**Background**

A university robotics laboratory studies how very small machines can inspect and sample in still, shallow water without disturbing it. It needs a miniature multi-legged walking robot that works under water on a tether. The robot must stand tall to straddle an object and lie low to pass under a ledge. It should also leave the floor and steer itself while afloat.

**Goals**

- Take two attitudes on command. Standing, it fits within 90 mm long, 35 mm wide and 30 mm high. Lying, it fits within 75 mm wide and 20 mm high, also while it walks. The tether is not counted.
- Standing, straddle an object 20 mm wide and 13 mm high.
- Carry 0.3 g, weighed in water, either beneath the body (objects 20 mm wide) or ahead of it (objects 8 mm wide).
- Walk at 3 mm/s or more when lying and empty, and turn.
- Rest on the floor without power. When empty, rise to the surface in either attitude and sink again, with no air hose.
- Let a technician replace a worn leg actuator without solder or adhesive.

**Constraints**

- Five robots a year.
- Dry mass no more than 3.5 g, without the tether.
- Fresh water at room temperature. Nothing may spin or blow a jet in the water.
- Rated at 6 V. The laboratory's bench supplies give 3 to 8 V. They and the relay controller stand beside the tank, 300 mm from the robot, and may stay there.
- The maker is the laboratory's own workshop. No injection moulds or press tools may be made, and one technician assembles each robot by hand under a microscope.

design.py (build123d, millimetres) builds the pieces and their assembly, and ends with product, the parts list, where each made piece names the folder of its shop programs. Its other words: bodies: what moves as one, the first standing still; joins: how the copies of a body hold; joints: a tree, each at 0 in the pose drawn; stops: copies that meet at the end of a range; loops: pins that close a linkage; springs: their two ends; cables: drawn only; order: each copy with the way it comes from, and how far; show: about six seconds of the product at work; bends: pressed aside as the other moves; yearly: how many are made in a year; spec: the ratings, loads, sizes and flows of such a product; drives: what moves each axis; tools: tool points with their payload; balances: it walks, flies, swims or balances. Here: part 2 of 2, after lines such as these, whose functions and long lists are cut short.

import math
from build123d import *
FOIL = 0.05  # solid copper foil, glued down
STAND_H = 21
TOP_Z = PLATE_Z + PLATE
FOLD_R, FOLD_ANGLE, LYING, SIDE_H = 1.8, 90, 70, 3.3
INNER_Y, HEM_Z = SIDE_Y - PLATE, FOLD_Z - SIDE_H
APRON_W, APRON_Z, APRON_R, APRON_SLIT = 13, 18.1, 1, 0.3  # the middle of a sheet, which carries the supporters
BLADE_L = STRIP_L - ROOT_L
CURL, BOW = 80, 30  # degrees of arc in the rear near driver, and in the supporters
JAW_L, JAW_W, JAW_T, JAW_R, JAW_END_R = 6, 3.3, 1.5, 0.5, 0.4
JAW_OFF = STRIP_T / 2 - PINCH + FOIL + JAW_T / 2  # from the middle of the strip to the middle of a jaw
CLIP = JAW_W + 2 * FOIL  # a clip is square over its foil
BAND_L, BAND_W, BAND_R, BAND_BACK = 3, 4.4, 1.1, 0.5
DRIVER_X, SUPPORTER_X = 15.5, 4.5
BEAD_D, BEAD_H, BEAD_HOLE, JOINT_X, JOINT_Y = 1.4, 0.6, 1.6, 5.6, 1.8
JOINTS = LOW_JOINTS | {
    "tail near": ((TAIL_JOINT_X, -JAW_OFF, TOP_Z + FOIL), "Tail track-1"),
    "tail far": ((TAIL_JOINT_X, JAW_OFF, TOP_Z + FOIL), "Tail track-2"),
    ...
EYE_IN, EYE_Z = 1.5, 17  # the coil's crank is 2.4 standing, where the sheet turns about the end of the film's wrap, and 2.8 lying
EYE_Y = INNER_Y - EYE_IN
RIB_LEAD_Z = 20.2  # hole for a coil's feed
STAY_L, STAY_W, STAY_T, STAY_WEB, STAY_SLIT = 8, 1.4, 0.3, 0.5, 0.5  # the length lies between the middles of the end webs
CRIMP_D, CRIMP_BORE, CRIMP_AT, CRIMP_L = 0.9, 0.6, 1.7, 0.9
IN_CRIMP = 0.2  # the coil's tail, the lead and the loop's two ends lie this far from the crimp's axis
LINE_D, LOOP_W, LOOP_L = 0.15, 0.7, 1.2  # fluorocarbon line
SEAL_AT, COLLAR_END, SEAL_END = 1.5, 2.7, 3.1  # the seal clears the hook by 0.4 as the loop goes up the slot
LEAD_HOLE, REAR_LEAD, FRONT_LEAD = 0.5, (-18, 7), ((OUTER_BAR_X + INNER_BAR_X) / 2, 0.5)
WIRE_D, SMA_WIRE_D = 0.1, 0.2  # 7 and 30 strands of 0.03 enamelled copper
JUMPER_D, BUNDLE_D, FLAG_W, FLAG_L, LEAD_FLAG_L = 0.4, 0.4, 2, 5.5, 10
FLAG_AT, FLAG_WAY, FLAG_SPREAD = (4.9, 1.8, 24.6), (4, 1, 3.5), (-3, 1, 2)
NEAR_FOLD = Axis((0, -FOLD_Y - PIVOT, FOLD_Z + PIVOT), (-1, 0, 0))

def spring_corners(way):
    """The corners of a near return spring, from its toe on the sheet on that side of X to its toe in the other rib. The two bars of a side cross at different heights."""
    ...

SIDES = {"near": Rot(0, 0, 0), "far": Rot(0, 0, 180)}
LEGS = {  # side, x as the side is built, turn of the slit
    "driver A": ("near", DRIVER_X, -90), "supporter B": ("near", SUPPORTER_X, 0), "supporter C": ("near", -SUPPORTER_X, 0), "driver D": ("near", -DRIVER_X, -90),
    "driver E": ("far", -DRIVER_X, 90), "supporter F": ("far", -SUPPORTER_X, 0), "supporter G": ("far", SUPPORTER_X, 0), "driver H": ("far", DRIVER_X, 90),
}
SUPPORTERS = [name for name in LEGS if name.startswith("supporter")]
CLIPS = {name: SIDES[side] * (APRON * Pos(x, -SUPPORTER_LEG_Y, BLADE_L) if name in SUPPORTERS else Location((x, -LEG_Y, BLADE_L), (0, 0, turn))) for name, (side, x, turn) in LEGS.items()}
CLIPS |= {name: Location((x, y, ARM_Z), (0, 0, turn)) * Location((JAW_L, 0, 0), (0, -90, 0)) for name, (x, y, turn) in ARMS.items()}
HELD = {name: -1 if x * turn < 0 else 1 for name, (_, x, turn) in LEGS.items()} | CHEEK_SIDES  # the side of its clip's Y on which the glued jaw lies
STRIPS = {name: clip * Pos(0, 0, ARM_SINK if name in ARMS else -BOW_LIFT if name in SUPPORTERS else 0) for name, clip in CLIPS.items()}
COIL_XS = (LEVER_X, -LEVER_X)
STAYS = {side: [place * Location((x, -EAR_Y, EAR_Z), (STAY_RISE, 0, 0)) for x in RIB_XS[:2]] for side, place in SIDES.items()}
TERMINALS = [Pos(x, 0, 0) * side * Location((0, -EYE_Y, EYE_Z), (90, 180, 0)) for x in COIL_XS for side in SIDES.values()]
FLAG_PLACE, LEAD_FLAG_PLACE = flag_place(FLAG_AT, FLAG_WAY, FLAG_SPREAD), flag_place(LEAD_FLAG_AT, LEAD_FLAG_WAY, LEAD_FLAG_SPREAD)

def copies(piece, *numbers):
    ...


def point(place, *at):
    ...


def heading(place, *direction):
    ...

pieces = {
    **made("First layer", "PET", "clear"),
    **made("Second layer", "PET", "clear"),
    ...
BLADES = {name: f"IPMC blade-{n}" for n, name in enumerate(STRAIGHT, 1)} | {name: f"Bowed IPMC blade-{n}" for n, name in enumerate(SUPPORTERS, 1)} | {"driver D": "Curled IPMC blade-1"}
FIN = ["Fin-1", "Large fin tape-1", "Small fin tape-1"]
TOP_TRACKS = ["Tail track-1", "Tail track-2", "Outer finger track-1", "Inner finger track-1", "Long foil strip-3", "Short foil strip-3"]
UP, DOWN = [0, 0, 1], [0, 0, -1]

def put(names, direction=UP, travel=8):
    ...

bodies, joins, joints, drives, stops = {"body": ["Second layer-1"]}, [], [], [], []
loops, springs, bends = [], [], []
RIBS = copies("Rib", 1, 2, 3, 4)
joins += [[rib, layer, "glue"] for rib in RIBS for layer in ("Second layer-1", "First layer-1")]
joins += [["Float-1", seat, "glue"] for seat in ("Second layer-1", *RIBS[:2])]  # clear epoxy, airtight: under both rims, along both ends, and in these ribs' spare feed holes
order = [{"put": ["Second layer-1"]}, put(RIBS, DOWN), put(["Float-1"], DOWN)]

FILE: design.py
# The folds: 0 is standing and 90 flat. Moments on one sheet, in N mm; its tabs and wires drag with 0.25 at most, both ways.
#   Standing: the sheet turns about the end of the film's wrap, 2.4 above the eyes. The hot coils pull with 3.3, against 0.76 in the springs, 0.25 in the film and the drag;
#     two supporters that grip add 0.7 at 4 V and 1.4 at 6 V. A loop that is 0.15 too long costs 0.25. The ribs' prongs take the rest, in line with the coils,
#     and the film lies on the ribs' shoulders at 1% of strain. Standing takes current.
#   Lying down: at 70 degrees the springs still give 0.43, the film 0.05 and the weight 0.01 to 0.07, against the drag and 0.19 in the cold coils.
#     There the stays stop the sheet at the ends of their slots, with 0.01 to 0.1 N each, and the feet are 2 to 3 below the belly; a stay could be 0.3 too long before it grounds.
#     Pressed on to 90, the stays stretch by 11% and the film bows; both spring back, and there is no setting to lose.
#   Rising: the hot coils start with 3.9, against 0.55 and the drag.
#   The tabs are only bent, by 0.5% from standing to lying, which rolled copper bears some thousands of times.
for n, (side, place) in enumerate(SIDES.items(), 1):
    sheet, film, body = f"Side sheet-{n}", f"Fold film-{n}", f"{side} sheet"
    tracks = [f"{kind} track-{n}" for kind in ("Short driver", "Long driver", "Common", "Supporter")]
    staples, levers, laps = copies("Staple", *range(4 * n - 3, 4 * n + 1)), copies("SMA lever", 2 * n - 1, 2 * n), copies("Solder lap", *range(6 * n - 5, 6 * n + 1))
    leads = copies("Short foil strip", *range(4 * n + 1, 4 * n + 5)) + copies("Supporter lead", 2 * n - 1, 2 * n)
    bodies[body] = [sheet, *leads, *laps, *staples, *levers]
    joins += [[copy, sheet, "glue"] for copy in (film, *leads, *levers)]
    joins += [[copy, "Second layer-1", "glue"] for copy in (film, *tracks)]
    joins += [[lap, lead, "solder"] for lap, lead in zip(laps, leads)]  # each tab is sweated onto its lap and bends with the film, but stays put here
    joins += [[copy, sheet, "crimp"] for copy in staples]  # clinched through film and sheet
    joins += [[f"Crossover tape-{n}", tracks[2], "glue"], [f"Crossover tape-{n + 2}", tracks[1], "glue"], [f"Long foil strip-{n}", tracks[3], "solder"], [f"Short foil strip-{n}", tracks[2], "solder"]]
    joints.append({"name": f"{side} fold", "type": "hinge", "on": "body", "moves": body, "at": point(place, *NEAR_FOLD.position),
                   "axis": heading(place, *NEAR_FOLD.direction), "range": [0, FOLD_ANGLE], "flexes": film})
    drives.append({"joint": f"{side} fold", "by": [f"SMA coil-{n}", f"SMA loop-{3 * n - 2}"], "rated": 0.003, "peak": 0.0033, "speed": 45})
    stops.append({"joint": f"{side} fold", "at": 0, "between": [sheet, RIBS[0]]})
    for hand, way in (("Right", 1), ("Left", -1)):
        toe, *_, anchor = spring_corners(way)
        springs.append({"copy": f"{hand} return spring-{n}", "from": ["body", point(place, *anchor)], "to": [body, point(place, *toe)]})
    for k, eye in enumerate(STAYS[side], 2 * n - 1):  # a stay turns in its ear, and its other end slides in the rib's slot
        end = "front" if eye.position.X > 0 else "rear"
        link, axis = f"{side} {end} stay", heading(eye, 1, 0, 0)
        bodies[link] = [f"Stay-{k}"]
        joints.append({"name": link, "type": "hinge", "on": body, "moves": link, "at": point(eye, 0, 0, 0), "axis": axis})
        loops.append({"between": ["body", link], "type": "slot", "at": point(eye, 0, STAY_L, 0), "axis": axis, "along": [0, 1, 0]})
        bends.append([f"Stay-{k}", RIBS[end == "rear"]])
    outside = heading(place, 0, -1, 0)
    steps = [{"put": [sheet]}, put(leads, outside), put(laps, outside), put(levers, DOWN)]
    order += [put(tracks), put([film]), {"group": body, "steps": steps}, put([f"@{body}"], DOWN), put(staples, outside)]

joins += [["First layer-1", "Second layer-1", "glue"], ["Coating-1", "First layer-1", "glue"]] + [[track, "First layer-1", "glue"] for track in TOP_TRACKS]
joins += [["Crossover tape-5", "Outer finger track-1", "glue"], ["Short foil strip-4", "Short foil strip-3", "solder"], ["Short foil strip-4", "Inner finger track-1", "solder"]]
joins += [[f"Solder joint-{n}", pad, "solder"] for n, (_, pad) in enumerate(JOINTS.values(), 1)]
joins += [["Large fin tape-1", "Fin-1", "glue"], ["Large fin tape-1", BLADES["tail K"], "glue"], ["Small fin tape-1", "Fin-1", "glue"]]
order += [put(copies("Crossover tape", 1, 2, 3, 4)), put(copies("Long foil strip", 1, 2) + copies("Short foil strip", 1, 2)), put(["First layer-1"]),
          put(TOP_TRACKS), put(["Crossover tape-5"]), put(["Short foil strip-4"])]
# With the sheets laid flat, a spring's bar goes sideways into its slot in the rib, and is drawn along until the toe is in its hole.
# The other end is then wound by 75 degrees, its toe laid on the sheet, and the bar dropped into the lever's slot. The twist holds it in both slots.
order += [{"put": [spring["copy"]], "in_place": "threaded"} for spring in springs]
order += [{"put": [link], "in_place": "threaded"} for link, _ in bends]  # one web through the rib's gate, and the other through the ear's

# A coil unit hangs by its loops in a near and a far lever, whose hooks carry nothing else: it is hooked in, or changed, from below.
# Its sleeves slide in each other as the coil stretches. They are flushed full through the flood holes with a syringe before a dive, and each stroke pumps 23 mm3 through them.
for n, (end, x) in enumerate(zip(("front", "rear"), COIL_XS), 1):
    coil, halves = f"SMA coil-{n}", [f"{end} inner sleeve", f"{end} outer sleeve"]
    crimps, eyes, seals = (copies(piece, 2 * n - 1, 2 * n) for piece in ("SMA crimp", "SMA loop", "Terminal seal"))
    sleeves, near_eye, far_eye = [f"Inner sleeve-{n}", f"Outer sleeve-{n}"], [x, -EYE_Y, EYE_Z], [x, EYE_Y, EYE_Z]
    for half, crimp, eye, seal, sleeve in zip(halves, crimps, eyes, seals, sleeves):
        bodies[half] = [crimp, eye, seal, sleeve]
        joins += [[seal, crimp, "glue"], [sleeve, seal, "glue"]]
    joints += [{"name": f"{end} coil swing", "type": "hinge", "on": "near sheet", "moves": halves[0], "at": near_eye, "axis": [1, 0, 0]},
               {"name": f"{end} coil stroke", "type": "slide", "on": halves[0], "moves": halves[1], "at": [x, 0, EYE_Z], "axis": [0, 1, 0]}]
    loops.append({"between": [halves[1], "far sheet"], "at": far_eye, "axis": [1, 0, 0]})
    springs.append({"copy": coil, "from": [halves[0], near_eye], "to": [halves[1], far_eye]})
    steps = [{"put": [coil, *crimps, *eyes]}, {"put": seals, "in_place": "poured"}, {"put": sleeves[:1], "in_place": "threaded"}, {"put": sleeves[1:], "in_place": "threaded"}]
    order += [{"group": f"{end} coil unit", "steps": steps}, {"put": [f"@{end} coil unit"], "in_place": "threaded"}]

# The strips: 24 degrees each way are 8 of foot travel, at 6 V and 0.5 Hz. The tip gives 18 mN at 4 V and 35 mN at 6 V, against 2 mN of weight on a supporter.
# Plus is forward on a driver, inward on a supporter and toward +Y on a finger. Driver D stands curled to the rear, and the supporters bowed outward.
BEND_AT = 2.5
SWING, UNCURL, UNBOW, GRIP = 24, 48, 18, 32
RANGES = {"driver D": [0, UNCURL + SWING], "finger I": [-SWING, GRIP], "finger J": [-GRIP, SWING]} | {name: [UNBOW - SWING, UNBOW + SWING] for name in SUPPORTERS}
ARCS = {"driver D": CURL} | {name: BOW for name in SUPPORTERS}
fitting = []
for n, (name, clip) in enumerate(CLIPS.items(), 1):
    jaws, contacts, band_copy, root_copy = copies("Jaw", 2 * n - 1, 2 * n), copies("Contact", 2 * n - 1, 2 * n), f"Band-{n}", f"IPMC root-{n}"
    side = LEGS[name][0] if name in LEGS else None
    carrier = f"{side} sheet" if side else "body"
    seat = bodies[carrier][0] if side else "First layer-1"
    bodies[carrier] += [*jaws, *contacts, f"Clip spacer-{n}", band_copy, root_copy]
    bodies[name] = [BLADES[name]] + (FIN if name == "tail K" else [])
    joins += [[jaws[0], seat, "glue"]]  # the second jaw is free to close on the strip
    if name.startswith("driver"):
        joins += [[jaws[0], f"SMA lever-{1 + (clip.position.X < 0) + 2 * (side == 'far')}", "glue"]]
    for jaw_copy, contact_copy in zip(jaws, contacts):
        joins += [[jaw_copy, contact_copy, "glue"], [jaw_copy, f"Clip spacer-{n}", "glue"], [band_copy, contact_copy, "clamp"]]  # the band's squeeze alone holds the strip
    mouth, across, outward = heading(clip, 0, 0, -1), heading(clip, 0, -HELD[name], 0), heading(SIDES[side], 0, -1, 0) if side else UP
    laid_on = [across, [a + 8 * o for a, o in zip(across, outward)]]
    steps = [{"put": jaws[:1]}, put(contacts[:1], mouth), put([f"Clip spacer-{n}"], across)]
    order += [{"group": f"held jaw of {name}", "steps": steps}, put([f"@held jaw of {name}"], outward)]
    fitting += [{"put": [root_copy, BLADES[name]], "path": laid_on},  # the wet strip is laid on the open clip, against the spacer
                {"group": f"free jaw of {name}", "steps": [{"put": jaws[1:]}, put(contacts[1:], mouth)]}, {"put": [f"@free jaw of {name}"], "path": laid_on},
                {"put": [band_copy], "in_place": "threaded"}]  # spread on tweezers, and passed over the strip
    sag = math.radians(ARCS.get(name, 0)) * BEND_AT**2 / (2 * BLADE_L)
    joints.append({"name": name, "type": "hinge", "on": carrier, "moves": name, "at": point(clip, 0, -sag, -BEND_AT), "axis": heading(clip, 1, 0, 0),
                   "range": RANGES.get(name, [-SWING, SWING]), "flexes": BLADES[name]})
    drives.append({"joint": name, "by": [root_copy, BLADES[name]], "rated": 0.00018, "peak": 0.00035, "speed": 70})
order += [put(copies("Solder joint", *range(1, len(JOINTS) + 1))), {"put": ["Coating-1"], "in_place": "poured"}, *fitting]  # the solder is melted in place
order += [put(["Fin-1"], [0, -1, 0]), put(FIN[1:2]), put(FIN[2:]), put(["Tether flag-1", "Lead flag-1"])]


def wire(d, finish, *route):
    """A wire through points; a point that moves with a side sheet starts with that body's name."""
    owners = [p[0] if isinstance(p[0], str) else "body" for p in route]
    spots = [Vector(*p[-3:]) for p in route]
    legs = [(b - a).normalized() for a, b in zip(spots, spots[1:])]
    ways = [(a + b).normalized() for a, b in zip(legs[:1] + legs, legs + legs[-1:])]
    return {"d": d, "finish": finish, "through": [[owner, [round(v, 2) for v in at], [round(v, 3) for v in to]] for owner, at, to in zip(owners, spots, ways)]}


def on_joint(name):
    x, y, z = JOINTS[name][0]
    return x, y, z + BEAD_H


# The relay box and its bench supply stand outside the tank, 300 up the tether, and are left out; the supply's switch is the stop. No sensor is fitted.
# Strip rail: plus and minus 3 to 8 V, 2 A. All eleven strips take 0.88 A at 6 V and 1.2 A at 8 V; the rest is for the inrush when a relay reverses them.
# Eight relays choose the polarity of each driver, each side's supporters, the fingers and the tail.
# Four connect the near drivers, the far drivers, the supporters, and the fingers with the tail; at rest they short their strips, which then go straight:
#   drivers A, D, E, H: a wire each to their own tracks, and one return a side to the common track; 0.08 A each
#   supporters B, C, F, G: a wire a side to the inner jaws, and one heavier return through the pad and the white jumpers to the outer jaws; 0.32 A
#   fingers I, J: two wires to the inner and the outer track; 0.16 A
#   tail K: two wires to the tail tracks; 0.08 A
# Coil rail: 7 V, 1 A, through an H-bridge and a series capacitor, as pulses of both signs at 1 kHz, so that no direct current enters the water:
#   two heavier wires, and a link along the near sheet that puts the coils in series. Lying, 0.92 A at 6.1 V bring the flooded, stretched coils to 75 C in about 3 s.
#   Their resistance falls by a sixth as they turn. The controller reads it on a shunt every 10 ms, and narrows the pulses to hold them just there: 0.66 A in water.
#   Dry turns would turn in 0.3 s, long before wet ones: a fall of 1% in the first 0.5 s trips the bridge. A watchdog cuts it 0.1 s after the last reading.
#   Out of the tank the sleeves are blown empty, and the current is limited to 0.25 A.
WHITE, ENAMEL = "white plastic", "copper"
GATHER, BESIDE_FLAG, MEET = (2.6, 1.2, 24.3), [(5.6, 1.2, 24.7), (9.6, 2.2, 27.4)], (10.2, 3, 30.5)
TETHER_END = (11.5, 3.5, 34)  # the rest of the tether, up to the relay box's terminals
BAND_TOP, TUCK = BAND_BACK + BAND_L, 1.5  # a jumper's bared end lies this far under the band, on the outer contact and beside its seam
ON_FACE, ON_EDGE = JAW_OFF + JAW_T / 2 + FOIL + JUMPER_D / 2, (CLIP + JUMPER_D) / 2


def tuck(name, x, y):
    return [(f"{LEGS[name][0]} sheet", *point(CLIPS[name], x, -y, z)) for z in (BAND_TOP - TUCK, BAND_TOP)]


def through_flag(place, length):
    return [point(place, along, 0, 0) for along in (-0.5, 0, length, length + 0.5)]


cables = [
    wire(JUMPER_D, WHITE, *tuck("supporter C", 0.4, ON_FACE), ("near sheet", -4.5, -15.2, 18.3), ("near sheet", -7, -14.7, 20.3), (-12, -13.1, 22.9), (-13.5, -8.5, 24.5),
         (-10.5, -2.5, 25.4), (-6.7, -0.6, 25.6), (-4.8, -1.4, 25), (-6.3, -1.2, 23.7), on_joint("rear jumpers")),
    wire(JUMPER_D, WHITE, *tuck("supporter B", -0.4, ON_FACE), ("near sheet", 6.3, -15.1, 18.6), (6, -11.6, 23.7), (4.5, -8.5, 25.1), (2, -1.8, 25.2), (0.3, -0.3, 24), on_joint("front jumpers")),
    wire(JUMPER_D, WHITE, *tuck("supporter F", 0.4, ON_FACE), ("far sheet", 5.5, 14.9, 17.4), ("far sheet", 9, 14, 18.7), (12, 11.2, 21.4), (11.5, 7.5, 22.4), (8.8, 4, 23.6), (5, 1, 24.3),
         (1.2, 0.1, 24), on_joint("front jumpers")),
]
for side, left, right in (("near", "supporter C", "supporter B"), ("far", "supporter F", "supporter G")):  # the link between the outer jaws of a side's supporters
    sag = [(f"{side} sheet", *point(SIDES[side], x, -13.6, z)) for x, z in ((-1.9, 16.2), (-0.7, 16), (0.7, 16.4), (2, 17))]
    cables.append(wire(JUMPER_D, WHITE, *tuck(left, ON_EDGE, JAW_OFF), *sag, *reversed(tuck(right, -ON_EDGE, JAW_OFF))))
TETHERED = [name for name in JOINTS if name != "rear jumpers"]
for k, name in enumerate(TETHERED):  # the wires lie in the coating as far as its crown; then half of them run through the flag, and half beside it
    x, y, _ = JOINTS[name][0]
    lay = Vector(0, WIRE_D, 0).rotate(Axis((0, 0, 0), FLAG_WAY), 360 * k / len(TETHERED))
    buried = [(-9, 2.8, 22.3)] * (name == "driver H") + [((x + 1) / 2, y / 2, 23.1), (0.5, 0.7, 23.6)] * (x < -4) + [((x + 1.5) / 2, y / 2, 23.3)] * (x >= -4)
    run = through_flag(FLAG_PLACE, FLAG_L) if k % 2 else BESIDE_FLAG
    cables.append(wire(SMA_WIRE_D if name == "front jumpers" else WIRE_D, ENAMEL, on_joint(name), *buried, *[tuple(Vector(p) + lay) for p in (GATHER, *run, MEET, TETHER_END)]))
UNDER_Z, LINK_Y, LINK_Z = STAND_H - 2 * SMA_WIRE_D, INNER_Y - SMA_WIRE_D / 2, APRON_Z + SMA_WIRE_D


def in_crimp(k, way):
    """A lead lies in the whole length of the crimp of terminal k, and leaves its seal downward, toward that side of X."""
    body = f"{('front', 'rear')[k // 2]} {('inner', 'outer')[k % 2]} sleeve"
    spots = [point(TERMINALS[k], 0, -IN_CRIMP, along) for along in (CRIMP_AT + CRIMP_L, SEAL_AT + 0.1)]
    x, y, z = point(TERMINALS[k], 0, -0.5, LOOP_L)
    return [(body, *spot) for spot in (*spots, (x + way * 0.6, y, z))]


LINK = [(12.8, 9.4, 16.9), (12.6, 10.45, 17.45), (12.1, LINK_Y, 18), (11.2, LINK_Y, LINK_Z), (7.5, LINK_Y, LINK_Z)]  # over a rib's prong, and along the near sheet
FEED_LOOP = [(15, 7.8, 17.2), (15.05, 6.4, 18.1), (15, 2, 18.7), (14.9, -1.7, 18.9), (14.7, -2.6, 19.6), (14.5, -1.8, RIB_LEAD_Z)]  # beside the sleeves, between two ribs
cables += [  # the coils' feeds are glued in their holes, and lie below in loops that the fold draws out
    wire(SMA_WIRE_D, ENAMEL, *in_crimp(3, -1), *[(-x, y, z) for x, y, z in FEED_LOOP], (-14.5, -0.7, RIB_LEAD_Z), (0.3 - DRIVER_X, 0, RIB_LEAD_Z), (-0.3 - DRIVER_X, 0, RIB_LEAD_Z),
         (-17.5, 1.8, 20.1), (-18, 5.8, 19.9), (*REAR_LEAD, UNDER_Z), (*REAR_LEAD, TOP_Z), (-16, 7.1, 23.8), (-12.5, 7.8, 27), *through_flag(LEAD_FLAG_PLACE, LEAD_FLAG_L), (4, 4.5, 30.5), TETHER_END),
    wire(SMA_WIRE_D, ENAMEL, *in_crimp(1, 1), *FEED_LOOP, (14.5, -0.3, 20), (*FRONT_LEAD, UNDER_Z), (*FRONT_LEAD, 22.3), (12.6, 0.3, 26), (10.8, 1.5, 29.5), TETHER_END),
    wire(SMA_WIRE_D, ENAMEL, *in_crimp(0, -1), *[("near sheet", x, -y, z) for x, y, z in LINK], *[("near sheet", -x, -y, z) for x, y, z in reversed(LINK)], *reversed(in_crimp(2, 1))),
]


def pose(seconds, front=None, rear=None, supporters=None, fingers=None, tail=None, fold=None, side=None):
    move = {"driver A": front, "driver E": front, "driver H": rear, "driver D": None if rear is None else UNCURL + rear, **dict.fromkeys(SUPPORTERS, supporters),
            "finger I": fingers, "finger J": fingers and -fingers, "tail K": tail, "near fold": fold, "far fold": fold}
    idle = [name for name, (own, *_) in LEGS.items() if side not in (None, own)]
    return {"move": {joint: angle for joint, angle in move.items() if angle is not None and joint not in idle}, "seconds": seconds}


def laden_step(side):
    """One side's supporters lift its drivers, which swing forward and land, while the other side's drivers stand."""
    return [pose(0.2, supporters=UNBOW + SWING, side=side), pose(0.2, front=SWING, rear=SWING, side=side), pose(0.2, supporters=0, side=side)]


show = [
    pose(0.4, rear=0, supporters=UNBOW + SWING),  # grips beneath the body, which lifts the supporters off the floor
    pose(0.25, rear=15, tail=20), pose(0.25, front=15, tail=-20), pose(0.25, rear=-15, tail=20), pose(0.25, front=-15, tail=-20),  # crawls, standing
    pose(1, front=0, rear=0, supporters=0, fingers=-15, tail=0, fold=LYING),  # lies down
    pose(0.25, supporters=UNBOW + SWING), pose(0.25, front=20, rear=20, tail=20), pose(0.25, supporters=0), pose(0.25, front=-20, rear=-20, tail=-20),  # walks, lying
    pose(0.4, front=0, rear=0, fingers=30, tail=0),  # grips ahead
    *laden_step("near"), *laden_step("far"), pose(0.25, front=0, rear=0),  # walks with its load
    pose(1, fold=0),  # stands up
]

product = {
    "name": "Underwater microrobot with two attitudes",
    "yearly": 5,
    "pieces": pieces,
    "bodies": bodies,
    "joins": joins,
    "joints": joints,
    "stops": stops,
    "drives": drives,
    "loops": loops,
    "springs": springs,
    "bends": bends,
    "cables": cables,
    "order": order,
    "show": show,
    "balances": True,
    # The payload is an estimate: 0.3 g in water. Gripped beneath the body it leaves the centre of weight at x = 0.3 to 0.7, and the robot crawls as it does empty.
    # For a load between the fingers the float is flooded. The load then draws that centre to x = 9.8, ahead of the supporters; from 0.05 g there the controller takes the laden gait, lying or standing.
    # The sides then step in turn, and the drivers work only between straight and forward. One side's front supporter and the other side's drivers carry up to x = 10.6,
    # so the swinging feet are off the floor. All four then sweep back together: 4 a cycle, with the front feet never less than 5 ahead of the centre of weight.
    "tools": [{"on": BLADES[name], "at": point(STRIPS[name], 0, 0, -BLADE_L), "payload_kg": 0.00015} for name in ("finger I", "finger J")],
    # With its wires it weighs 0.12 g in water while the float is full of air: it sinks unpowered, rises on the bubbles of four drivers, and walks best at 1 Hz.
    # Water from a syringe trims that up to 0.82 g, flooded; from 0.3 g the feet keep to the floor at 2.5 Hz.
    "spec": {"size": [78, 30.5, None], "grams": 2.5, "volts": 6},
}
